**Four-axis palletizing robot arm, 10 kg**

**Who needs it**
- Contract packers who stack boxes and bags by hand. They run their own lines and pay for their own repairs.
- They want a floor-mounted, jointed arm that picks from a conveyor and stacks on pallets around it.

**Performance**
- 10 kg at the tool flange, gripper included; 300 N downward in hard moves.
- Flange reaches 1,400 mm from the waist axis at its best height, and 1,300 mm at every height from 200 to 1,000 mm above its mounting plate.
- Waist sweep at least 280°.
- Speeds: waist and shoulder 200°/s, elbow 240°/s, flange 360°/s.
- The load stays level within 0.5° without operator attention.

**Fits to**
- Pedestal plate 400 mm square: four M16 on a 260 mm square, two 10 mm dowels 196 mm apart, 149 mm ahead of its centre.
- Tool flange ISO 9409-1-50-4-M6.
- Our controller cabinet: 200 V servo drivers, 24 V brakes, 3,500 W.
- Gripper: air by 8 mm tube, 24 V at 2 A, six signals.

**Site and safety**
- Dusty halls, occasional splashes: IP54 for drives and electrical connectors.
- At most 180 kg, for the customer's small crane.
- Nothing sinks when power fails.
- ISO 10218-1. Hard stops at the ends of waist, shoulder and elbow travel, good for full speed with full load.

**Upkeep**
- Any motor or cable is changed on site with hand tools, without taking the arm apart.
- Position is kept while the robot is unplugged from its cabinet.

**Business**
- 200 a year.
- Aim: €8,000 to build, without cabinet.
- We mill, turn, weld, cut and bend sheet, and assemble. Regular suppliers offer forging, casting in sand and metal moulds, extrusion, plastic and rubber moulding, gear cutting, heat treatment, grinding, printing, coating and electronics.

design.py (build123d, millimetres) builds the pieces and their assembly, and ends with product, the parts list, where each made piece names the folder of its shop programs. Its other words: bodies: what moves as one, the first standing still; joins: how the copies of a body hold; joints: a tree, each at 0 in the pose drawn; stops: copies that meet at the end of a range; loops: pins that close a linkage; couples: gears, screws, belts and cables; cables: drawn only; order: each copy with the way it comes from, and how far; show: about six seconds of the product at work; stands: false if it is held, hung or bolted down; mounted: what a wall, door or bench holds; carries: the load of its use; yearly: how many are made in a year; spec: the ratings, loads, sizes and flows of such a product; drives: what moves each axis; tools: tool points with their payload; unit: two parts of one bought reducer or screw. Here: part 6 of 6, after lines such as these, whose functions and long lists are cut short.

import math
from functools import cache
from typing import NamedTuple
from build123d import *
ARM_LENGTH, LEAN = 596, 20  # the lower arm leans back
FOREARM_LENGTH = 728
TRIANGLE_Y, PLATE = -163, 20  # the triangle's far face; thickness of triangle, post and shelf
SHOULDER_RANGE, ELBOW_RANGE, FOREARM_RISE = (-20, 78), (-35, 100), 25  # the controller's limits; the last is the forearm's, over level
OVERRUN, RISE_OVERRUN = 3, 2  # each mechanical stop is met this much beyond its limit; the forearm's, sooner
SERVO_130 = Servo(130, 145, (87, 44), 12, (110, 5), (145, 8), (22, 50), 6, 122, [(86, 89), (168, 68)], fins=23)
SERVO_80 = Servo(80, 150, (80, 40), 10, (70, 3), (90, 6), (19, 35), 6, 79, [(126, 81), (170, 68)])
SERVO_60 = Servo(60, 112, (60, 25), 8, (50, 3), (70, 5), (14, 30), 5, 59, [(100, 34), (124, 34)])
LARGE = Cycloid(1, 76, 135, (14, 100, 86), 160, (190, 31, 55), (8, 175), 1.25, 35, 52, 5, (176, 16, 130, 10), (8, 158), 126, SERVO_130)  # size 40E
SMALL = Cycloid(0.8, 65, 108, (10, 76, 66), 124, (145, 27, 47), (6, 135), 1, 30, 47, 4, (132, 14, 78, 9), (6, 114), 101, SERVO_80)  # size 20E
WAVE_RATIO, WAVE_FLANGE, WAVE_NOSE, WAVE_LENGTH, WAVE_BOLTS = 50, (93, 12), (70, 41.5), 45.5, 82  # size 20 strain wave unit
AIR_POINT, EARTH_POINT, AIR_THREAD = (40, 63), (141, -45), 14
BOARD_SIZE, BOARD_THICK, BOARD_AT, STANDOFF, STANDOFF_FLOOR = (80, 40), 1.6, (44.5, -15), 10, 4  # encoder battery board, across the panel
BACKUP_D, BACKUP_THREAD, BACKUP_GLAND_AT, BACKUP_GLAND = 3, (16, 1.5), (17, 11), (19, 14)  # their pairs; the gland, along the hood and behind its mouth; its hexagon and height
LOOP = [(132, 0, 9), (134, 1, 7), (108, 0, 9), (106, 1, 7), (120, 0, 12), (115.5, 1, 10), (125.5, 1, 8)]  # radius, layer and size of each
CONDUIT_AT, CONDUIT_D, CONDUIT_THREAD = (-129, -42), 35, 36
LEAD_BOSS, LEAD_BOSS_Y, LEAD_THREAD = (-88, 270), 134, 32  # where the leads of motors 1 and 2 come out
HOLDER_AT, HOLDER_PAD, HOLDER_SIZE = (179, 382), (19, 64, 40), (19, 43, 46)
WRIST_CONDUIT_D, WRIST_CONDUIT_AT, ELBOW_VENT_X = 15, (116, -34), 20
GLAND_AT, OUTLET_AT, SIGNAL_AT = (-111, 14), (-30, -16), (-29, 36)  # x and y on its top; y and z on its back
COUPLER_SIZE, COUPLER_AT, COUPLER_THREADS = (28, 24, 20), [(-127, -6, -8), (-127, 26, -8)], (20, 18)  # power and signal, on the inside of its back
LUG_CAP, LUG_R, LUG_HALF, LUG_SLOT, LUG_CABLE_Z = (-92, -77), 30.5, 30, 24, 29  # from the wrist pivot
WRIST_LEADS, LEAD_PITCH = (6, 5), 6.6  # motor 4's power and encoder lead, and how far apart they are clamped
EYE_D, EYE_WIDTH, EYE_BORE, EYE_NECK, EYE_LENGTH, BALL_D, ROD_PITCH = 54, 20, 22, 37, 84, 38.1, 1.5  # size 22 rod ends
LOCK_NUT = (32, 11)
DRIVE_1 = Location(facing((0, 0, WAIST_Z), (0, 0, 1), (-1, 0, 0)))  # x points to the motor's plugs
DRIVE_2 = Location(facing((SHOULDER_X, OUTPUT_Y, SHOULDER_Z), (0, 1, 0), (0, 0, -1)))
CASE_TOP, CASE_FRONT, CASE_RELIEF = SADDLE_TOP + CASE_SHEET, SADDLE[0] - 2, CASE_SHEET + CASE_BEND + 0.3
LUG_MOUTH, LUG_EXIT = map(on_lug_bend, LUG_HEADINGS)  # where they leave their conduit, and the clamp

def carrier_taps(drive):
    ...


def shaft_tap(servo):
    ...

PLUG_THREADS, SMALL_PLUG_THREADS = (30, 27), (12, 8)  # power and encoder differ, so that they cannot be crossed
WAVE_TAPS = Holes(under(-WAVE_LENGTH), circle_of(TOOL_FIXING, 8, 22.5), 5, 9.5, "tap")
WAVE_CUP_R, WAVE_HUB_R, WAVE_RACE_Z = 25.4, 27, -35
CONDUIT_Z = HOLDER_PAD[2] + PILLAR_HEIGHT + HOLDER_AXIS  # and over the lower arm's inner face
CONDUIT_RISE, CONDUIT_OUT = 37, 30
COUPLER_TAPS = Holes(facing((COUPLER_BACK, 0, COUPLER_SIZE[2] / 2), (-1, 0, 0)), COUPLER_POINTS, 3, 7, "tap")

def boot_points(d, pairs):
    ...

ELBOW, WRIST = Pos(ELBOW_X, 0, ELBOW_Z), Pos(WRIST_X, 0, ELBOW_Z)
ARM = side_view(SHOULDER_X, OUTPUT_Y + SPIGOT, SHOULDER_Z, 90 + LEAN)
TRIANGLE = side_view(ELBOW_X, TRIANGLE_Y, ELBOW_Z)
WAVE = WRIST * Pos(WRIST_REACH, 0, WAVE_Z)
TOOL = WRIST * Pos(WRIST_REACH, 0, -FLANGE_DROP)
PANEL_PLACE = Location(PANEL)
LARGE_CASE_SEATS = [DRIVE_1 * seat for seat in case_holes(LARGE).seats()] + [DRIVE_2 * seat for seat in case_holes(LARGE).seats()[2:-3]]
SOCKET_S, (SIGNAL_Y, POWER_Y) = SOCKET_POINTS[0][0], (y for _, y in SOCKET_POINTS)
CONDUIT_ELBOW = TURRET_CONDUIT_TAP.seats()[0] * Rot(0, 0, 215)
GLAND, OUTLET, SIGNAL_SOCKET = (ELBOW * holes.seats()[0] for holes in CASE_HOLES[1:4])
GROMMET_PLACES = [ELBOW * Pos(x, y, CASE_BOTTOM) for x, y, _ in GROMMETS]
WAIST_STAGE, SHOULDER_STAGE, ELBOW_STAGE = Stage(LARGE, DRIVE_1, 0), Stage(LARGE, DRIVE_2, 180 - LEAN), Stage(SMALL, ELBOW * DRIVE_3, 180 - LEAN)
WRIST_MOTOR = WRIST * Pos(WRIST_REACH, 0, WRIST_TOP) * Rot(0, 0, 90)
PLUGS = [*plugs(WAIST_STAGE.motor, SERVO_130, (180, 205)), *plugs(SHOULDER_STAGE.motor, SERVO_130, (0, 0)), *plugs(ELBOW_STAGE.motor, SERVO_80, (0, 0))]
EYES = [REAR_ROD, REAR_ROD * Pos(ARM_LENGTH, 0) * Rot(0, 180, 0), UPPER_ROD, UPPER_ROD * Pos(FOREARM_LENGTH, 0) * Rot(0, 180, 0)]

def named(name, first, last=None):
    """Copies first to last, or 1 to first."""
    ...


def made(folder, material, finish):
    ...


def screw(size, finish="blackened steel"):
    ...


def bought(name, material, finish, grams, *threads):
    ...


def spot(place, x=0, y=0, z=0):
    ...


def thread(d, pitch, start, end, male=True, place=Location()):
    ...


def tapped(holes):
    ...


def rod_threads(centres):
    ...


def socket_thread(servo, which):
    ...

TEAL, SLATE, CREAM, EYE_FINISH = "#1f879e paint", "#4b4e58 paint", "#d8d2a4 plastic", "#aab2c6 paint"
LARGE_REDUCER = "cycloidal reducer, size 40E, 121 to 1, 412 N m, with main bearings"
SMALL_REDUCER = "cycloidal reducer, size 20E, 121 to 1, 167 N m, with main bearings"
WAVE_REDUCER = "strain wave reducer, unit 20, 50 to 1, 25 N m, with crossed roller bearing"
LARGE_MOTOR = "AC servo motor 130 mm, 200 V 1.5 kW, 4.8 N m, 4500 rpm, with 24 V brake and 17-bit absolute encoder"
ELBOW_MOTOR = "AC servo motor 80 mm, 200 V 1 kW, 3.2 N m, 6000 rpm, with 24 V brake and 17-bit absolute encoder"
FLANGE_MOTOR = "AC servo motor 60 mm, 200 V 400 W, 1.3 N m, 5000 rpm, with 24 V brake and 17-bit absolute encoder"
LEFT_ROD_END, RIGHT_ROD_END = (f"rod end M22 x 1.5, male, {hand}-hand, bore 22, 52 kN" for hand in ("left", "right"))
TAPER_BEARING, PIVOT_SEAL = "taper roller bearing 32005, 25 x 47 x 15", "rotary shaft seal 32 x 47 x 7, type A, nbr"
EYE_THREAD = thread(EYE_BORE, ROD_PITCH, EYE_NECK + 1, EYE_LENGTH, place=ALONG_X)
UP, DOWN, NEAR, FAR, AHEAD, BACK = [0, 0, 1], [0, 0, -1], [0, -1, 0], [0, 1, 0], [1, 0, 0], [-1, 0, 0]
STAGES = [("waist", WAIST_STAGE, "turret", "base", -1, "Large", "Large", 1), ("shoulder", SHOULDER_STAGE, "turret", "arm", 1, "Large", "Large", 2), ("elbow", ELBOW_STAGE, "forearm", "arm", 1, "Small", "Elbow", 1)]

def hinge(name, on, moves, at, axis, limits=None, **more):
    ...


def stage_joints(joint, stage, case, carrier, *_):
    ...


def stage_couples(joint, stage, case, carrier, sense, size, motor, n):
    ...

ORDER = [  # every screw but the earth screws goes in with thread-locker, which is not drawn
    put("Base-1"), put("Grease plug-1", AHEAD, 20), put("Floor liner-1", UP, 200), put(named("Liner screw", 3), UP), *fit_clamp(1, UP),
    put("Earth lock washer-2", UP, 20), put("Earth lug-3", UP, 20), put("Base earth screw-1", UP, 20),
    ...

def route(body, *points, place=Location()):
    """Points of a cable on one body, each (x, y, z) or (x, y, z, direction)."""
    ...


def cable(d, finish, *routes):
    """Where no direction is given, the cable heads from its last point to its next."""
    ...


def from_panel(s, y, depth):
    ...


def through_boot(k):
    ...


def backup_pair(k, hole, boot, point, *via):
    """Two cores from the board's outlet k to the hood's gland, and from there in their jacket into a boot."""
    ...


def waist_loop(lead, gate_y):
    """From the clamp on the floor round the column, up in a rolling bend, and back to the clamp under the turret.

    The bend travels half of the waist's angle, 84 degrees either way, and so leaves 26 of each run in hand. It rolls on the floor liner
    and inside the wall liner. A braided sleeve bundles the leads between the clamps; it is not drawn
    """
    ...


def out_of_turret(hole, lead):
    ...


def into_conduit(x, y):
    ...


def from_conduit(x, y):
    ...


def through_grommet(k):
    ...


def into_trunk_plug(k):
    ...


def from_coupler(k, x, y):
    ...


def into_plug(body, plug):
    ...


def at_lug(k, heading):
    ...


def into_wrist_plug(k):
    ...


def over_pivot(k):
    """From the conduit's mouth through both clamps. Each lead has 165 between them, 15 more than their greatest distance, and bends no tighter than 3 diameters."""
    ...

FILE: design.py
# Rails, all from the controller cabinet (3.5 kVA), which holds the four servo drivers, the brake relays and the two-channel stop
# circuit; a stop button there takes the drivers' power away and drops every brake.
#   Motors: 200 V three-phase from each driver by the power socket; 1 and 2 take 8.5 A (25 A for 3 s, 1.5 mm2, large pins),
#     3 takes 5.5 A (17 A for 3 s, 1.5 mm2), 4 takes 2.6 A (8 A for 3 s, 0.75 mm2). The cabinet fuses each driver.
#   Earth: a core in each power lead to its motor, and through that to the link it is screwed to; 2.5 mm2 to the panel and the base.
#   Brakes: 24 V DC, 0.9, 0.9, 0.5 and 0.3 A, one pair in each motor's power lead, each from its own relay.
#   Encoders and winding thermistors: 5 V, 0.15 A each, and a serial pair to the driver, in the green leads by the signal socket.
#   Encoder backup: 3.4 V, 0.05 mA each, from the 3.6 V cell through the battery board's fuse and diode to its four outlets. A pair from
#     each joins its encoder's green lead in a boot, and passes no socket of the panel: the encoders keep count with both main plugs off.
#   Gripper: 24 V, 2 A and six signals by the signal trunk to the tool socket; air at 6 bar to the outlet beside it.
#   Contacts: the signal socket's 35 take 6 lines for each encoder and 8 for the gripper, 32 in all, and the shields of the three green leads.
#     The power socket takes 6 cores for each motor, and the panel's earth: 25.
# Each lead is made on the bench, with its plug at the upper end and rear-release crimp contacts at the lower. It is drawn in from above,
# contacts first, and these click into the panel's socket, the battery board's plug or the elbow's coupler; so any one lead can be changed alone.
AMBER, ORANGE, GREEN, BLACK, BLUE, EARTH, RED = "#7a4a08 rubber", "#b85a14 rubber", "#48584a rubber", "black rubber", "#2a62c9 plastic", "#8fb820 rubber", "#b02020 rubber"
CABLES = [
    # power and encoder leads of motors 1 and 2
    cable(9, AMBER, from_panel(SOCKET_S - 9, POWER_Y - 6, 20), waist_loop(0, -50), out_of_turret(2, 0), route("turret", (-104, 190, 318), (-138, 150, 378)), into_plug("turret", PLUGS[0])),
    cable(7, GREEN, through_boot(0), waist_loop(1, -2), out_of_turret(1, 1), route("turret", (-114, 200, 305), (-128, 160, 385)), into_plug("turret", PLUGS[1])),
    cable(9, AMBER, from_panel(SOCKET_S - 9, POWER_Y + 6, 20), waist_loop(2, -26), out_of_turret(0, 2), route("turret", (-45, 188, 260, AHEAD), (45, 158, 264)), into_plug("turret", PLUGS[2])),
    cable(7, GREEN, through_boot(1), waist_loop(3, 22), out_of_turret(3, 3), route("turret", (-35, 206, 278), (50, 210, 286)), into_plug("turret", PLUGS[3])),
    # the power trunk (12 cores) and the signal trunk (24) for motors 3 and 4 and the gripper, and the air tube; they are left out inside the conduit
    cable(12, AMBER, from_panel(SOCKET_S + 7, POWER_Y, 20), waist_loop(4, -38), into_conduit(6, 3)),
    cable(10, GREEN, through_boot(2), waist_loop(5, 12), into_conduit(-6, 5)),
    cable(8, BLUE, from_panel(*AIR_POINT, 18), route("base", (-208, -56, 122)), waist_loop(6, -42), into_conduit(-3, -8)),

    # the corrugated conduit; its bow round the post is the slack for the shoulder, and its loop outside the triangle that for the elbow
    cable(CONDUIT_D, BLACK, route("turret", (CONDUIT_OUT - 4, 0, CONDUIT_RISE, AHEAD), place=CONDUIT_ELBOW), route("turret", (-209, -195, 383, NEAR), (-80, -355, 382, (1, -0.15, 0)), (20, -350, 392, (1, 0.2, 0.2))),
          route("arm", (HOLDER_AT[0] - 10, 0, CONDUIT_Z, (1, 0, -0.05)), (HOLDER_AT[1] + 10, 0, CONDUIT_Z, AHEAD), (ARM_LENGTH - 10, 0, 245, (1, 0, 0.5)), place=ARM),
          route("forearm", (-78, -225, 228, (-0.15, 1, 0.2)), (-90, -100, 232, (-0.3, 1, 0)), (*GLAND_AT, CASE_TOP + 30, DOWN), place=ELBOW)),
    # in the cable box the trunks end at their couplers, and the air tube at the outlet
    cable(12, AMBER, from_conduit(-6, -6), into_trunk_plug(0)),
    cable(10, GREEN, from_conduit(-5, 6), into_trunk_plug(1)),
    cable(8, BLUE, from_conduit(8, -2), route("forearm", (-101, OUTLET_AT[0] + 4, 12, (0, -0.3, -1)), place=ELBOW), route("forearm", (0, 0, -18, UP), place=OUTLET)),
    # from the couplers: motor 3, the tool socket, and motor 4 by the wrist conduit
    cable(9, AMBER, from_coupler(0, -1, -6), through_grommet(0), route("forearm", (-113, 12, -86), (-97, 85, -122), place=ELBOW), into_plug("forearm", PLUGS[4])),
    cable(7, GREEN, from_coupler(1, -1, 6), through_grommet(1), route("forearm", (-112, 62, -88), (-95, 135, -114), place=ELBOW), into_plug("forearm", PLUGS[5])),
    cable(6, GREEN, from_coupler(1, 8, 2), route("forearm", (-102, 20, -26, (0.8, -0.6, 0)), (-94, 2, -2, (0, -0.3, 1)), (-103, -20, 30), place=ELBOW), route("forearm", (0, 0, -18, UP), place=SIGNAL_SOCKET)),
    cable(6, ORANGE, from_coupler(0, 3, 8), route("forearm", (0, -3, 6, DOWN), place=GROMMET_PLACES[2])),
    cable(5, GREEN, from_coupler(1, 1, -8), route("forearm", (0, 3, 6, DOWN), place=GROMMET_PLACES[2])),
    cable(WRIST_CONDUIT_D, BLACK, through_grommet(2),
          route("forearm", (-92, 50, -74), (0, 108, -87, (1, 0.2, 0)), (98, 116, -66), (*WRIST_CONDUIT_AT[:1], 60, WRIST_CONDUIT_AT[1], NEAR), (172, 2, -16), (330, 0, 10), place=ELBOW),
          route("forearm", (LUG_CAP[0] - 30, 0, LUG_CABLE_Z, AHEAD), (LUG_CAP[1], 0, LUG_CABLE_Z, (1, 0, 0.1)), (-48, 0, 35, AHEAD), place=WRIST),
          route("forearm", (0, 0, -9, UP), (0, 0, 0, UP), place=WRIST * Location(LUG_MOUTH))),
    # motor 4: one free bow over the pivot, which bends as far one way as the other
    cable(WRIST_LEADS[0], ORANGE, over_pivot(0), into_wrist_plug(0)),
    cable(WRIST_LEADS[1], GREEN, over_pivot(1), into_wrist_plug(1)),
    # behind the panel: earth from the power socket to the panel's stud and on to the base, and the four backup pairs
    cable(4, EARTH, from_panel(SOCKET_S + 14, POWER_Y + 10, 20), route("base", (SOCKET_S + 30, 32, -42, NEAR), place=PANEL_PLACE), at_lug(0, BACK)),
    cable(4, EARTH, at_lug(1, AHEAD), route("base", (SOCKET_S + 12, 4, -28), place=PANEL_PLACE), route("base", (-200, 14, 70)), at_lug(2, BACK)),
    *backup_pair(0, 2, 0, boot_points(LOOP[1][2], 1)[0], (SOCKET_S - 1, -14, -23), (SOCKET_S - 16, -44, -31)),
    *backup_pair(1, 1, 1, boot_points(LOOP[3][2], 1)[0], (SOCKET_S + 1, -16, -19)),
    *backup_pair(2, 0, 2, boot_points(LOOP[5][2], 2)[1], (SOCKET_S + 7, -14, -20)),
    *backup_pair(3, 3, 2, boot_points(LOOP[5][2], 2)[0], (SOCKET_S + 11, -14, -26)),
]

product = {
    "name": "Four-axis palletizing robot arm, 10 kg",
    "yearly": 200,
    "pieces": {
        "Base": made("base", "cast iron", TEAL),
        "Wrap cover": made("wrap_cover", "structural steel S355", SLATE),
        "Cover screw": screw("ISO4762 M4x8", SLATE),
        "Kerb screw": screw("ISO4762 M4x14", SLATE),
        "Wall liner": made("wall_liner", "PP", "white plastic"),
        "Floor liner": made("floor_liner", "acetal (POM)", "white plastic"),
        "Liner screw": screw("ISO10642 M4x20"),
        "Stop block": made("stop_block", "steel C45", SLATE),
        "Stop screw": screw("ISO4762 M8x35"),
        "Stop dowel": screw("ISO2338 6x20", "ground steel"),
        "Gasket": made("gasket", "rubber NBR", "black rubber"),
        "Panel": made("panel", "aluminium 5052-H32", TEAL),
        "Panel screw": screw("ISO10642 M4x12", TEAL),
        "Panel socket": bought("circular flange socket, size 32, sealed IP65, 500 V, 7 pins of 23 A (41 A peak) and 28 of 13 A (22 A peak), rear-release crimp contacts; each is keyed its own way", "aluminium", SLATE, 110, thread(42, 1.5, 9, 24)),
        "Socket screw": screw("ISO4762 M4x8", "zinc steel"),
        "Main plug": bought("circular plug, size 32, keyed, sealed IP65, with cable to the controller", "aluminium", "polished aluminium", 260, thread(42, 1.5, 9, 24, False)),
        "Air fitting": bought("bulkhead push-in fitting for 8 mm tube, M14 x 1", "brass", SLATE, 28, thread(AIR_THREAD, 1, -18, 0)),
        "Air outlet": bought("bulkhead push-in fitting for 8 mm tube, M14 x 1, nickel plated", "brass", "nickel", 28, thread(AIR_THREAD, 1, -18, 0)),
        "Air nut": bought("panel nut M14 x 1", "brass", "nickel", 4, thread(AIR_THREAD, 1, 0, 4, False)),
        "Earth screw": screw("ISO4762 M6x16", "zinc steel"),
        "Earth washer": screw("ISO7089 M6", "zinc steel"),
        "Earth lock washer": bought("spring lock washer M6, DIN 127 B, 6.1 x 11.8 x 1.6", "spring steel", "zinc steel", 1),
        "Earth lug": bought("uninsulated ring lug M6 for 2.5 mm2", "copper, tinned", "tin", 1.2),
        "Earth nut": screw("ISO4032 M6", "zinc steel"),
        "Base earth screw": screw("ISO4762 M6x12", "zinc steel"),
        "Standoff": bought("blind self-clinching standoff M3 x 10", "steel", "zinc steel", 0.9, thread(3, 0.5, STANDOFF_FLOOR, STANDOFF, False)),
        "Battery board": made("battery_board", "FR4", "green"),
        "Board screw": screw("ISO4762 M3x6", "zinc steel"),
        "Hood gasket": made("hood_gasket", "rubber NBR", "black rubber"),
        "Battery hood": made("battery_hood", "aluminium 6061-T6", "aluminium"),
        "Hood gland": bought("cable gland M16 x 1.5 with an insert for four 3 mm leads", "PA6", "black plastic", 5, thread(*BACKUP_THREAD, -6, 0)),
        "Encoder boot": bought("heat-shrink breakout boot, for a 7 mm lead and one of 3 mm", "rubber", "black rubber", 1),
        "Trunk boot": bought("heat-shrink breakout boot, for a 10 mm lead and two of 3 mm", "rubber", "black rubber", 1.5),
        "Hood screw": screw("ISO4762 M4x35", "zinc steel"),
        "Battery hatch": made("battery_hatch", "aluminium 5052-H32", TEAL),
        "Hatch screw": screw("ISO10642 M4x12", TEAL),
        "Harness clamp": made("harness_clamp", "PA12", "black plastic"),
        "Harness bar": made("harness_bar", "PA12", "black plastic"),
        "Harness lid": made("harness_lid", "PA12", "black plastic"),
        "Clamp screw": screw("ISO4762 M4x55"),
        "Grease plug": bought("taper screw plug DIN906 M10x1", "steel", TEAL, 4, thread(10, 1, -8, 0)),
        "Large reducer case": bought(LARGE_REDUCER, "steel", "ground steel", 3050),
        "Large reducer carrier": bought(LARGE_REDUCER, "steel", "ground steel", 3300, *tapped(carrier_taps(LARGE))),
        "Large crankshaft": bought(LARGE_REDUCER, "steel", "blackened steel", 310),
        "Large cycloid disc": bought(LARGE_REDUCER, "bearing steel", "blackened steel", 720),
        "Large main bearing outer": bought(LARGE_REDUCER, "bearing steel", "chrome", 170),
        "Large main bearing inner": bought(LARGE_REDUCER, "bearing steel", "chrome", 260),
        "Large output seal": bought(LARGE_REDUCER, "rubber", "black rubber", 30),
        "Large face O-ring": {"bought": "ORING 129x2"},
        "Large bolt O-ring": {"bought": "ORING 16x2"},
        "Large case O-ring": {"bought": "ORING 156x2"},
        "Large case screw": screw("ISO4762 M8x40"),
        "Waist bolt": screw("ISO4762 M14x40"),
        "Large adapter": made("large_adapter", "aluminium 6061-T6", TEAL),
        "Large adapter O-ring": {"bought": "ORING 126x2"},
        "Large input seal": bought("rotary shaft seal 35 x 52 x 7, type A, fkm", "rubber", "black rubber", 18),
        "Large adapter screw": screw("ISO4762 M8x20"),
        "Large pinion": made("large_pinion", "case-hardening steel 16MnCr5", "ground steel"),
        "Large pinion seal": bought("copper sealing ring 5 x 9 x 1", "copper", "copper", 0.4),
        "Large pinion screw": screw("ISO4762 M5x80"),
        "Large motor frame": bought(LARGE_MOTOR, "aluminium", "#45454a paint", 2000, socket_thread(SERVO_130, 0)),
        "Large motor O-ring": {"bought": "ORING 118x2"},
        "Large encoder cap": bought(LARGE_MOTOR, "aluminium", "#4d4d50 paint", 300, socket_thread(SERVO_130, 1)),
        "Large motor stator": bought(LARGE_MOTOR, "steel", "copper", 2700),
        "Large motor rotor": bought(LARGE_MOTOR, "steel", "ground steel", 1700, *tapped(shaft_tap(SERVO_130))),
        "Large motor bearing outer": bought(LARGE_MOTOR, "bearing steel", "chrome", 65),
        "Large motor bearing inner": bought(LARGE_MOTOR, "bearing steel", "chrome", 65),
        "Large brake": bought(LARGE_MOTOR, "steel", "zinc steel", 1000),
        "Large brake disc": bought(LARGE_MOTOR, "steel", "#6b5335 plastic", 90),
        "Large encoder": bought(LARGE_MOTOR, "plastic", "black plastic", 80),
        "Large motor screw": screw("ISO4762 M8x25"),
        "Motor plug": bought("angled circular motor plug M30, 6 pins for power, earth and brake, keyed, 500 V 23 A (41 A peak)", "aluminium", SLATE, 120, thread(PLUG_THREADS[0], 1.5, 1, 14, False)),
        "Encoder plug": bought("angled circular signal plug M27, 17 pins, shielded, keyed, 60 V 3 A", "aluminium", SLATE, 120, thread(PLUG_THREADS[1], 1.5, 1, 14, False)),
        "Turret": made("turret", "cast iron", TEAL),
        "Skirt": made("skirt", "structural steel S355", SLATE),
        "Skirt screw": screw("ISO4762 M3x10"),
        "Skirt nut": screw("ISO10511 M3"),
        "Buffer": bought("polyurethane spring bush 30 x 17.6 x 24, 90 Shore A", "TPU", CREAM, 13),
        "Buffer bush": made("buffer_bush", "alloy steel 42CrMo4", "blackened steel"),
        "Buffer screw": screw("ISO4762 M12x25"),
        "Stop dog": made("stop_dog", "alloy steel 42CrMo4", "blackened steel"),
        "Dog screw": screw("ISO4762 M8x55"),
        "Tooth screw": screw("ISO4762 M8x110"),
        "Dog dowel": screw("ISO2338 8x50", "ground steel"),
        "Conduit elbow": bought("conduit elbow NW29, M36 x 1.5", "PA6", "#4f525c plastic", 56, thread(CONDUIT_THREAD, 1.5, -11, 0)),
        "Lead gland": bought("cable gland M32 x 1.5 with an insert for four leads", "PA6", "black plastic", 30, thread(LEAD_THREAD, 1.5, -12, 0)),
        "Shelf": made("shelf", "mild steel S235", TEAL),
        "Shelf screw": screw("ISO4762 M10x35", TEAL),
        "Shelf dowel": screw("ISO2338 6x30", "ground steel"),
        "Post foot": made("post_foot", "mild steel S235", TEAL),
        "Post": made("post", "mild steel S235", TEAL),
        "Post screw": screw("ISO4762 M10x30", TEAL),
        "Post dowel": screw("ISO2338 6x30", "ground steel"),
        "Lower arm": made("lower_arm", "aluminium A356", TEAL),
        "Shoulder plate": made("shoulder_plate", "structural steel S355", TEAL),
        "Elbow plate": made("elbow_plate", "structural steel S355", TEAL),
        "Shoulder bolt": screw("ISO4762 M14x45", TEAL),
        "Elbow bolt": screw("ISO4762 M10x40", TEAL),
        "Stop pad": made("stop_pad", "TPU", CREAM),
        "Back stop pad": made("back_stop_pad", "TPU", CREAM),
        "Pad screw": screw("ISO7380 M5x20"),
        "Buffer block": made("buffer_block", "steel C45", "blackened steel"),
        "Block screw": screw("ISO4762 M8x35"),
        "Elbow buffer": bought("polyurethane stop buffer 25 x 20 with M6 stud", "TPU", CREAM, 20, thread(6, 1, -10, 0)),
        "Stub": made("stub", "alloy steel 42CrMo4", "blackened steel"),
        "Stub O-ring": {"bought": "ORING 36x2"},
        "Stub screw": screw("ISO4762 M6x20"),
        "Pillar stud": screw("ROD M5x20"),
        "Holder pillar": made("holder_pillar", "aluminium 6061-T6", TEAL),
        "Conduit holder": bought("conduit holder NW29 with snap lid", "PA6", "#4f525c plastic", 12),
        "Holder lid": bought("conduit holder NW29 with snap lid", "PA6", "#4f525c plastic", 8),
        "Holder screw": screw("ISO7380 M5x12"),
        "Small reducer case": bought(SMALL_REDUCER, "steel", "ground steel", 1350),
        "Small reducer carrier": bought(SMALL_REDUCER, "steel", "ground steel", 1770, *tapped(carrier_taps(SMALL))),
        "Small crankshaft": bought(SMALL_REDUCER, "steel", "blackened steel", 170),
        "Small cycloid disc": bought(SMALL_REDUCER, "bearing steel", "blackened steel", 380),
        "Small main bearing outer": bought(SMALL_REDUCER, "bearing steel", "chrome", 90),
        "Small main bearing inner": bought(SMALL_REDUCER, "bearing steel", "chrome", 140),
        "Small output seal": bought(SMALL_REDUCER, "rubber", "#7a3fa8 rubber", 20),
        "Small face O-ring": {"bought": "ORING 102x2"},
        "Small bolt O-ring": {"bought": "ORING 12x2"},
        "Small case O-ring": {"bought": "ORING 120x2"},
        "Small case screw": screw("ISO4762 M6x30"),
        "Small adapter": made("small_adapter", "aluminium 6061-T6", TEAL),
        "Small adapter O-ring": {"bought": "ORING 74x2"},
        "Small input seal": bought("rotary shaft seal 30 x 47 x 7, type A, fkm", "rubber", "black rubber", 15),
        "Small adapter screw": screw("ISO4762 M6x16"),
        "Small pinion": made("small_pinion", "case-hardening steel 16MnCr5", "ground steel"),
        "Small pinion seal": bought("copper sealing ring 4 x 8 x 1", "copper", "copper", 0.3),
        "Small pinion screw": screw("ISO4762 M4x70"),
        "Elbow motor frame": bought(ELBOW_MOTOR, "aluminium", "#45454a paint", 800, socket_thread(SERVO_80, 0)),
        "Elbow motor O-ring": {"bought": "ORING 75x2"},
        "Elbow encoder cap": bought(ELBOW_MOTOR, "aluminium", "#4d4d50 paint", 180, socket_thread(SERVO_80, 1)),
        "Elbow motor stator": bought(ELBOW_MOTOR, "steel", "copper", 1300),
        "Elbow motor rotor": bought(ELBOW_MOTOR, "steel", "ground steel", 900, *tapped(shaft_tap(SERVO_80))),
        "Elbow motor bearing outer": bought(ELBOW_MOTOR, "bearing steel", "chrome", 35),
        "Elbow motor bearing inner": bought(ELBOW_MOTOR, "bearing steel", "chrome", 35),
        "Elbow brake": bought(ELBOW_MOTOR, "steel", "zinc steel", 350),
        "Elbow brake disc": bought(ELBOW_MOTOR, "steel", "#6b5335 plastic", 30),
        "Elbow encoder": bought(ELBOW_MOTOR, "plastic", "black plastic", 70),
        "Elbow motor screw": screw("ISO4762 M6x20"),
        "Elbow housing": made("elbow_housing", "aluminium A356", TEAL),
        "Striker": made("striker", "alloy steel 42CrMo4", "blackened steel"),
        "Striker screw": screw("ISO4762 M8x30"),
        "Striker dowel": screw("ISO2338 10x32", "ground steel"),
        "Cable box": made("cable_box", "aluminium 5052-H32", TEAL),
        "Box screw": screw("ISO7380 M5x10", TEAL),
        "Conduit gland": bought("conduit gland NW29, M36 x 1.5", "aluminium", "#8c8c90 paint", 70, thread(CONDUIT_THREAD, 1.5, -12, 0)),
        "Gland nut": bought("gland lock nut M36 x 1.5", "brass", "nickel", 18, thread(CONDUIT_THREAD, 1.5, 0, 5, False)),
        "Tool socket": bought("circular panel socket M16, 8 pins, keyed, 30 V 2 A, for the gripper", "brass", SLATE, 25, thread(16, 1.5, -18, 0)),
        "Socket nut": bought("panel nut M16 x 1.5", "brass", "nickel", 5, thread(16, 1.5, 0, 4, False)),
        "Power grommet": bought("rubber grommet 9 x 14 x 2.5", "rubber", "black rubber", 1),
        "Encoder grommet": bought("rubber grommet 7 x 12 x 2.5", "rubber", "black rubber", 1),
        "Conduit grommet": bought("rubber grommet 15 x 20 x 2.5", "rubber", "black rubber", 2),
        "Power coupler": bought("wall coupler M20, 12 rear-release crimp contacts, keyed, sealed IP65, 320 V 10 A (20 A peak)", "PA6", "black plastic", 24,
                                thread(COUPLER_THREADS[0], 1, COUPLER_SIZE[2], COUPLER_SIZE[2] + 8), *tapped(COUPLER_TAPS)),
        "Signal coupler": bought("wall coupler M18, 28 rear-release crimp contacts, keyed, sealed IP65, 60 V 2 A", "PA6", "black plastic", 22,
                                 thread(COUPLER_THREADS[1], 1, COUPLER_SIZE[2], COUPLER_SIZE[2] + 8), *tapped(COUPLER_TAPS)),
        "Coupler screw": screw("ISO10642 M3x8", TEAL),
        "Power trunk plug": bought("circular plug M20, 12 pins, keyed, sealed IP65, 320 V 10 A (20 A peak)", "PA6", "black plastic", 14, thread(COUPLER_THREADS[0], 1, 1, 8, False)),
        "Signal trunk plug": bought("circular plug M18, 28 pins, keyed, sealed IP65, 60 V 2 A", "PA6", "black plastic", 14, thread(COUPLER_THREADS[1], 1, 1, 8, False)),
        "Root flange": made("root_flange", "aluminium 6061-T6", TEAL),
        "Root screw": screw("ISO4762 M8x30", TEAL),
        "Root dowel": screw("ISO2338 6x20", "ground steel"),
        "Forearm tube": made("forearm_tube", "aluminium 6061-T6", TEAL),
        "Forearm lug": made("forearm_lug", "aluminium 6061-T6", TEAL),
        "Wrist shaft": made("wrist_shaft", "alloy steel 42CrMo4", "ground steel"),
        "Pinch screw": screw("ISO4762 M6x25"),
        "Lead saddle": made("lead_saddle", "PA12", "black plastic"),
        "Lead bridge": made("lead_bridge", "PA12", "black plastic"),
        "Bridge screw": screw("ISO10642 M4x16"),
        "Seal sleeve": made("seal_sleeve", "alloy steel 42CrMo4", "ground steel"),
        "Wrist body": made("wrist_body", "aluminium 6061-T6", TEAL),
        "Lead stand": made("lead_stand", "PA12", "black plastic"),
        "Stand screw": screw("ISO4762 M4x14"),
        "Lead lid": made("lead_lid", "PA12", "black plastic"),
        "Lid screw": screw("ISO4762 M3x25"),
        "Lid nut": screw("ISO10511 M3"),
        "Wrist bearing cup": bought(TAPER_BEARING, "bearing steel", "ground steel", 36),
        "Wrist bearing cone": bought(TAPER_BEARING, "bearing steel", "ground steel", 74),
        "Wrist seal": bought(PIVOT_SEAL, "rubber", "black rubber", 15),
        "Preload ring": made("preload_ring", "steel C45", "blackened steel"),
        "Wrist cap": made("wrist_cap", "aluminium 6061-T6", TEAL),
        "Wrist cap screw": screw("ISO4762 M4x14", TEAL),
        "Wrist lever": made("wrist_lever", "structural steel S355", TEAL),
        "Lever screw": screw("ISO4762 M4x20", TEAL),
        "Lever dowel": screw("ISO2338 8x20", TEAL),
        "Circular spline": bought(WAVE_REDUCER, "steel", TEAL, 580),
        "Flexspline": bought(WAVE_REDUCER, "steel", TEAL, 290, *tapped(WAVE_TAPS)),
        "Wave generator": bought(WAVE_REDUCER, "steel", "ground steel", 110),
        "Wave generator screw": screw("ISO4762 M4x12"),
        "Wave generator seal": bought("copper sealing ring 4 x 8 x 1", "copper", "copper", 0.3),
        "Wave O-ring": {"bought": "ORING 62x2"},
        "Seal carrier": made("seal_carrier", "aluminium 6061-T6", "aluminium"),
        "Wave input seal": bought("rotary shaft seal 30 x 47 x 7, type A, fkm", "rubber", "black rubber", 15),
        "Wrist motor O-ring": {"bought": "ORING 55x2"},
        "Wrist grease plug": screw("ISO4026 M6x6", TEAL),  # set in thread sealant
        "Wave screw": screw("ISO4762 M5x20"),
        "Tool flange": made("tool_flange", "steel C45", "blackened steel"),
        "Flange screw": screw("ISO4762 M5x20"),
        "Wrist motor frame": bought(FLANGE_MOTOR, "aluminium", "#6c6b6f paint", 380, socket_thread(SERVO_60, 0)),
        "Wrist encoder cap": bought(FLANGE_MOTOR, "aluminium", "#6c6b6f paint", 80, socket_thread(SERVO_60, 1)),
        "Wrist motor stator": bought(FLANGE_MOTOR, "steel", "copper", 520),
        "Wrist motor rotor": bought(FLANGE_MOTOR, "steel", "ground steel", 400, *tapped(shaft_tap(SERVO_60))),
        "Wrist motor bearing outer": bought(FLANGE_MOTOR, "bearing steel", "chrome", 20),
        "Wrist motor bearing inner": bought(FLANGE_MOTOR, "bearing steel", "chrome", 20),
        "Wrist brake": bought(FLANGE_MOTOR, "steel", "zinc steel", 90),
        "Wrist brake disc": bought(FLANGE_MOTOR, "steel", "#6b5335 plastic", 15),
        "Wrist encoder": bought(FLANGE_MOTOR, "plastic", "black plastic", 45),
        "Wrist motor screw": screw("ISO4762 M5x16"),
        "Wrist plug": bought("angled circular motor plug M12, 6 pins for power, earth and brake, keyed, 250 V 12 A", "PA6", "black plastic", 14, thread(SMALL_PLUG_THREADS[0], 1, 1, 8, False)),
        "Wrist encoder plug": bought("angled circular signal plug M8, 8 pins, shielded, keyed, 30 V 1.5 A", "PA6", "black plastic", 8, thread(SMALL_PLUG_THREADS[1], 1, 1, 8, False)),
        "Triangle": made("triangle", "aluminium 6061-T6", TEAL),
        "Triangle hub": made("triangle_hub", "aluminium 6061-T6", TEAL),
        "Hub screw": screw("ISO4762 M5x40"),
        "Pivot bearing outer": bought(TAPER_BEARING, "bearing steel", "ground steel", 36),
        "Pivot bearing inner": bought(TAPER_BEARING, "bearing steel", "ground steel", 74),
        "Cone spacer": made("cone_spacer", "steel C45", "blackened steel"),
        "Pivot seal": bought(PIVOT_SEAL, "rubber", "black rubber", 15),
        "Rise bracket": made("rise_bracket", "aluminium 6061-T6", TEAL),
        "Bracket screw": screw("ISO4762 M8x30"),
        "Bracket dowel": screw("ISO2338 8x20", "ground steel"),
        "Rise buffer": made("rise_buffer", "TPU", CREAM),
        "Rise buffer screw": screw("ISO4762 M5x20"),
        "End plate": made("end_plate", "steel C45", "blackened steel"),
        "Stub end screw": screw("ISO10642 M6x20"),
        "Triangle cap": made("triangle_cap", "aluminium 6061-T6", TEAL),
        "Triangle cap screw": screw("ISO4762 M4x12", TEAL),
        "Rear rod": made("rear_rod", "aluminium 6061-T6", TEAL) | rod_threads(ARM_LENGTH),
        "Upper rod": made("upper_rod", "aluminium 6061-T6", TEAL) | rod_threads(FOREARM_LENGTH),
        "Left rod eye": bought(LEFT_ROD_END, "zinc steel", EYE_FINISH, 340, EYE_THREAD | {"hand": "left"}),
        "Right rod eye": bought(RIGHT_ROD_END, "zinc steel", EYE_FINISH, 340, EYE_THREAD),
        "Left rod ball": bought(LEFT_ROD_END, "bearing steel", "chrome", 120),
        "Right rod ball": bought(RIGHT_ROD_END, "bearing steel", "chrome", 120),
        "Left lock nut": bought("thin nut DIN 439 M22 x 1.5, left-hand", "steel", TEAL, 44, thread(EYE_BORE, ROD_PITCH, 0, LOCK_NUT[1], False) | {"hand": "left"}),
        "Right lock nut": bought("thin nut DIN 439 M22 x 1.5", "steel", TEAL, 44, thread(EYE_BORE, ROD_PITCH, 0, LOCK_NUT[1], False)),
        "Rod pin": made("rod_pin", "alloy steel 42CrMo4", "blackened steel"),
        "Lever pin": made("lever_pin", "alloy steel 42CrMo4", "blackened steel"),
        "Spacer": made("spacer", "free-cutting steel 11SMnPb30", "blackened steel"),
        "Pin cap": made("pin_cap", "free-cutting steel 11SMnPb30", TEAL),
        "Pin screw": screw("ISO4762 M4x12", TEAL),
    },
    "bodies": {
        "base": ["Base-1"],
        "forearm": ["Air outlet-1", "Air nut-2", "Grease plug-6", "Motor plug-3", "Encoder plug-3", "Small reducer case-1", *named("Small main bearing outer", 2),
            "Small output seal-1", "Small case O-ring-1", *named("Small case screw", 16), "Small adapter-1", "Small adapter O-ring-1", "Small input seal-1",
            *named("Small adapter screw", 4), "Elbow motor frame-1", "Elbow encoder cap-1", "Elbow motor stator-1", *named("Elbow motor bearing outer", 2),
            "Elbow brake-1", "Elbow encoder-1", *named("Elbow motor screw", 4), "Elbow housing-1", "Cable box-1", *named("Box screw", 4), "Conduit gland-1",
            "Gland nut-1", "Tool socket-1", "Socket nut-1", "Power grommet-1", "Encoder grommet-1", "Conduit grommet-1", "Root flange-1", *named("Root screw", 8),
            "Power coupler-1", "Signal coupler-1", *named("Coupler screw", 4), "Power trunk plug-1", "Signal trunk plug-1", *named("Root dowel", 2),
            "Forearm tube-1", "Forearm lug-1", "Wrist shaft-1", *named("Pinch screw", 2), *named("Seal sleeve", 2), *named("Wrist bearing cone", 2),
            "Elbow motor O-ring-1", "Striker-1", *named("Striker screw", 2), *named("Striker dowel", 2), "Lead saddle-1", "Lead bridge-1", *named("Bridge screw", 2)],
        "turret": ["Harness clamp-2", "Harness bar-2", "Harness lid-2", *named("Clamp screw", 3, 4), *named("Grease plug", 4, 5), *named("Large reducer case", 2), *named("Large main bearing outer", 4),
            *named("Large output seal", 2), *named("Large case O-ring", 2), *named("Large case screw", len(LARGE_CASE_SEATS)), *named("Large adapter", 2),
            *named("Large adapter O-ring", 2), *named("Large input seal", 2), *named("Large adapter screw", 8), *named("Large motor frame", 2),
            *named("Large encoder cap", 2), *named("Large motor stator", 2), *named("Large motor bearing outer", 4), *named("Large brake", 2),
            *named("Large encoder", 2), *named("Large motor screw", 8), *named("Motor plug", 2), *named("Encoder plug", 2), "Turret-1", "Skirt-1", *named("Skirt screw", 2),
            *named("Skirt nut", 2), "Buffer-1", "Conduit elbow-1", "Lead gland-1", "Shelf-1", *named("Shelf screw", 4), "Post foot-1", "Post-1",
            "Buffer bush-1", "Buffer screw-1", "Stop dog-1", *named("Dog screw", 2), *named("Tooth screw", 3), *named("Dog dowel", 2),
            *named("Large motor O-ring", 2), *named("Shelf dowel", 2), *named("Post dowel", 2),
            *named("Post screw", 4), "Left rod ball-1", "Rod pin-1", "Spacer-1", "Pin cap-1", *named("Pin screw", 4)],
        "arm": [*named("Grease plug", 2, 3), "Large reducer carrier-2", *named("Large main bearing inner", 3, 4), "Large face O-ring-2",
            *named("Large bolt O-ring", 7, 12), "Lower arm-1", *named("Shoulder plate", 2), *named("Elbow plate", 2), *named("Shoulder bolt", 6), *named("Elbow bolt", 6),
            "Stop pad-1", "Back stop pad-1", *named("Pad screw", 2), "Buffer block-1", *named("Block screw", 2), "Elbow buffer-1", "Stub-1",
            "Stub O-ring-1", *named("Stub screw", 4), *named("Pillar stud", 2), *named("Holder pillar", 2), *named("Conduit holder", 2), *named("Holder lid", 2), *named("Holder screw", 2), "Small reducer carrier-1",
            *named("Small main bearing inner", 2), "Small face O-ring-1", *named("Small bolt O-ring", 6), *named("Pivot bearing inner", 2), "End plate-1",
            "Cone spacer-1", "Stub end screw-1"],
        "waist crank 1": ["Large crankshaft-1"],
        "waist crank 2": ["Large crankshaft-2"],
        "shoulder crank 1": ["Large crankshaft-3"],
        "shoulder crank 2": ["Large crankshaft-4"],
        "waist disc 1": ["Large cycloid disc-1"],
        "waist disc 2": ["Large cycloid disc-2"],
        "shoulder disc 1": ["Large cycloid disc-3"],
        "shoulder disc 2": ["Large cycloid disc-4"],
        "waist rotor": ["Large pinion-1", "Large pinion seal-1", "Large pinion screw-1", "Large motor rotor-1", *named("Large motor bearing inner", 2), "Large brake disc-1"],
        "shoulder rotor": ["Large pinion-2", "Large pinion seal-2", "Large pinion screw-2", "Large motor rotor-2", *named("Large motor bearing inner", 3, 4),
            "Large brake disc-2"],
        "elbow crank 1": ["Small crankshaft-1"],
        "elbow crank 2": ["Small crankshaft-2"],
        "elbow disc 1": ["Small cycloid disc-1"],
        "elbow disc 2": ["Small cycloid disc-2"],
        "elbow rotor": ["Small pinion-1", "Small pinion seal-1", "Small pinion screw-1", "Elbow motor rotor-1", *named("Elbow motor bearing inner", 2), "Elbow brake disc-1"],
        "wrist": ["Wrist body-1", *named("Wrist bearing cup", 2), *named("Wrist seal", 2), "Preload ring-1", "Wrist cap-1", *named("Wrist cap screw", 8),
            "Wrist lever-1", *named("Lever screw", 10), "Lever dowel-1", "Circular spline-1", *named("Wave screw", 6), "Wrist motor frame-1",
            "Wrist encoder cap-1", "Wrist motor stator-1", *named("Wrist motor bearing outer", 2), "Wrist brake-1", "Wrist encoder-1",
            "Lead stand-1", *named("Stand screw", 2), "Lead lid-1", *named("Lid screw", 2), *named("Lid nut", 2),
            "Wave O-ring-1", "Seal carrier-1", "Wave input seal-1", "Wrist motor O-ring-1", *named("Wrist grease plug", 2), "Wrist plug-1", "Wrist encoder plug-1",
            *named("Wrist motor screw", 4), "Right rod ball-2", "Lever pin-1", "Spacer-4", "Pin cap-4", *named("Pin screw", 13, 16)],
        "flange": ["Flexspline-1", "Tool flange-1", *named("Flange screw", 8)],
        "flange rotor": ["Wave generator-1", "Wave generator seal-1", "Wave generator screw-1", "Wrist motor rotor-1", *named("Wrist motor bearing inner", 2), "Wrist brake disc-1"],
        "triangle": ["Triangle-1", *named("Pivot bearing outer", 2), "Triangle cap-1", *named("Triangle cap screw", 6), "Left rod ball-2", "Right rod ball-1",
            "Triangle hub-1", *named("Hub screw", 6), "Pivot seal-1", "Rise bracket-1", *named("Bracket screw", 3), *named("Bracket dowel", 2), "Rise buffer-1", *named("Rise buffer screw", 2),
            *named("Rod pin", 2, 3), *named("Spacer", 2, 3), *named("Pin cap", 2, 3), *named("Pin screw", 5, 12)],
        "rear rod": ["Rear rod-1", "Left rod eye-1", "Right rod eye-1", "Left lock nut-1", "Right lock nut-1"],
        "upper rod": ["Upper rod-1", "Left rod eye-2", "Right rod eye-2", "Left lock nut-2", "Right lock nut-2"],
    },
    "joins": [
        ["Post-1", "Post foot-1", "weld"],  # fillet welds on both sides
        # TIG butt welds from outside, through the whole wall onto the backing spigots; their V is filled and dressed flush, so it is not drawn
        ["Forearm tube-1", "Root flange-1", "weld"],
        ["Forearm lug-1", "Forearm tube-1", "weld"],
        ["Forearm lug-1", "Wrist shaft-1", "clamp"],
        ["Skirt-1", "Turret-1", "clamp"],
        ["Lever dowel-1", "Wrist body-1", "press"],
        ["Pivot seal-1", "Triangle hub-1", "press"],
        *[[dowel, piece, "press"] for name, piece in (("Stop", "Base-1"), ("Shelf", "Turret-1"), ("Post", "Shelf-1"), ("Root", "Elbow housing-1"),
                                                      ("Dog", "Turret-1"), ("Striker", "Elbow housing-1"), ("Bracket", "Triangle-1")) for dowel in named(f"{name} dowel", 2)],
        ["Buffer-1", "Buffer bush-1", "press"],
        *[[standoff, "Battery hood-1", "press"] for standoff in named("Standoff", 4)],
        *[[f"{size} input seal-{n}", f"{size} adapter-{n}", "press"] for *_, size, _, n in STAGES],
        *[[seal, "Wrist body-1", "press"] for seal in named("Wrist seal", 2)],
        ["Wave input seal-1", "Seal carrier-1", "press"],
        *[[f"Holder lid-{k}", f"Conduit holder-{k}", "snap"] for k in (1, 2)],
    ],
    "joints": [
        hinge("waist", "base", "turret", spot(DRIVE_1, z=40), UP, [-165, 165]),  # its buffer meets the block 3 degrees further on, either way
        hinge("shoulder", "turret", "arm", spot(DRIVE_2, z=40), FAR, list(SHOULDER_RANGE)),  # from 40 degrees back to 58 forward; the dog meets a pad beyond each end
        hinge("elbow", "arm", "forearm", spot(ELBOW_STAGE.case, z=35), NEAR, list(ELBOW_RANGE), after={"shoulder": SHOULDER_RANGE[1]}),  # 35 to 170 degrees between the arms
        # its angle is the forearm's rise, elbow less shoulder. The striker ends that, and so the elbow's opening, on the triangle's buffer: lever and upper rod carry none of it
        hinge("wrist pivot", "forearm", "wrist", spot(WRIST), FAR, [ELBOW_RANGE[0] - SHOULDER_RANGE[1], FOREARM_RISE]),
        hinge("flange", "wrist", "flange", spot(WAVE, z=WAVE_RACE_Z), UP, [-360, 360]),
        hinge("triangle pivot", "arm", "triangle", spot(TRIANGLE, z=PLATE / 2), FAR),
        hinge("rear rod foot", "turret", "rear rod", spot(EYES[0]), FAR),
        hinge("upper rod foot", "triangle", "upper rod", spot(EYES[2]), FAR),
        *[joint for stage in STAGES for joint in stage_joints(*stage)],
        hinge("flange rotor", "wrist", "flange rotor", spot(WRIST_MOTOR, z=6), UP),
    ],
    "stops": [
        *[{"joint": "waist", "at": side * 168, "between": ["Buffer-1", "Stop block-1"]} for side in (-1, 1)],
        {"joint": "shoulder", "at": SHOULDER_RANGE[0] - OVERRUN, "between": ["Back stop pad-1", "Stop dog-1"]},
        {"joint": "shoulder", "at": SHOULDER_RANGE[1] + OVERRUN, "between": ["Stop pad-1", "Stop dog-1"]},
        {"joint": "elbow", "at": ELBOW_RANGE[0] - OVERRUN, "between": ["Elbow housing-1", "Elbow buffer-1"]},
        {"joint": "wrist pivot", "at": FOREARM_RISE + RISE_OVERRUN, "between": ["Striker-1", "Rise buffer-1"]},
    ],
    "loops": [{"between": ["rear rod", "triangle"], "at": spot(EYES[1]), "axis": FAR}, {"between": ["upper rod", "wrist"], "at": spot(EYES[3]), "axis": FAR}],
    "couples": [*[couple for stage in STAGES for couple in stage_couples(*stage)],
                {"follows": "flange rotor", "drive": "flange", "ratio": -WAVE_RATIO, "between": ["Wave generator-1", "Flexspline-1"], "unit": True}],

    "drives": [  # the reducers limit the torques
        {"joint": "waist", "by": ["Large motor stator-1", "Large motor rotor-1"], "rated": 412, "peak": 1029, "speed": 220, "brake": True},
        {"joint": "shoulder", "by": ["Large motor stator-2", "Large motor rotor-2"], "rated": 412, "peak": 1029, "speed": 222, "brake": True},
        {"joint": "elbow", "by": ["Elbow motor stator-1", "Elbow motor rotor-1"], "rated": 167, "peak": 412, "speed": 273, "brake": True},
        {"joint": "flange", "by": ["Wrist motor stator-1", "Wrist motor rotor-1"], "rated": 25, "peak": 56, "speed": 413, "brake": True},
    ],
    "tools": [{"on": "Tool flange-1", "at": spot(TOOL), "payload_kg": 10}],
    "cables": CABLES,
    "order": ORDER,
    "show": [
        {"move": {"shoulder": 45, "elbow": 8}, "seconds": 1.2},
        {"move": {"shoulder": 15, "elbow": 5}, "seconds": 0.8},
        {"move": {"waist": -95, "shoulder": 40, "elbow": 38, "flange": 90}, "seconds": 1.3},
        {"move": {"shoulder": 66, "elbow": 24}, "seconds": 1},
        {"move": {"shoulder": 30, "elbow": 22}, "seconds": 0.8},
        {"move": {"waist": 0, "shoulder": 0, "elbow": 0, "flange": 0}, "seconds": 1.3},
    ],
    "stands": False,
    "mounted": ["Base-1"],
    "carries": [{"on": ["Tool flange-1"], "newtons": 100}],
    "spec": {
        "grams": 150000,
        "volts": 200, "watts": 3500, "mates": [["Tool flange-1", "PCD 50"]],
        "ip": 54,  # of the four drives, the plugs, the couplers and the battery hood; the drum and the elbow box only cover insulated leads
        "loads": [{"on": "Tool flange-1", "newtons": 300, "way": DOWN, "at": spot(TOOL)}],  # the payload at 3 g
    },
}
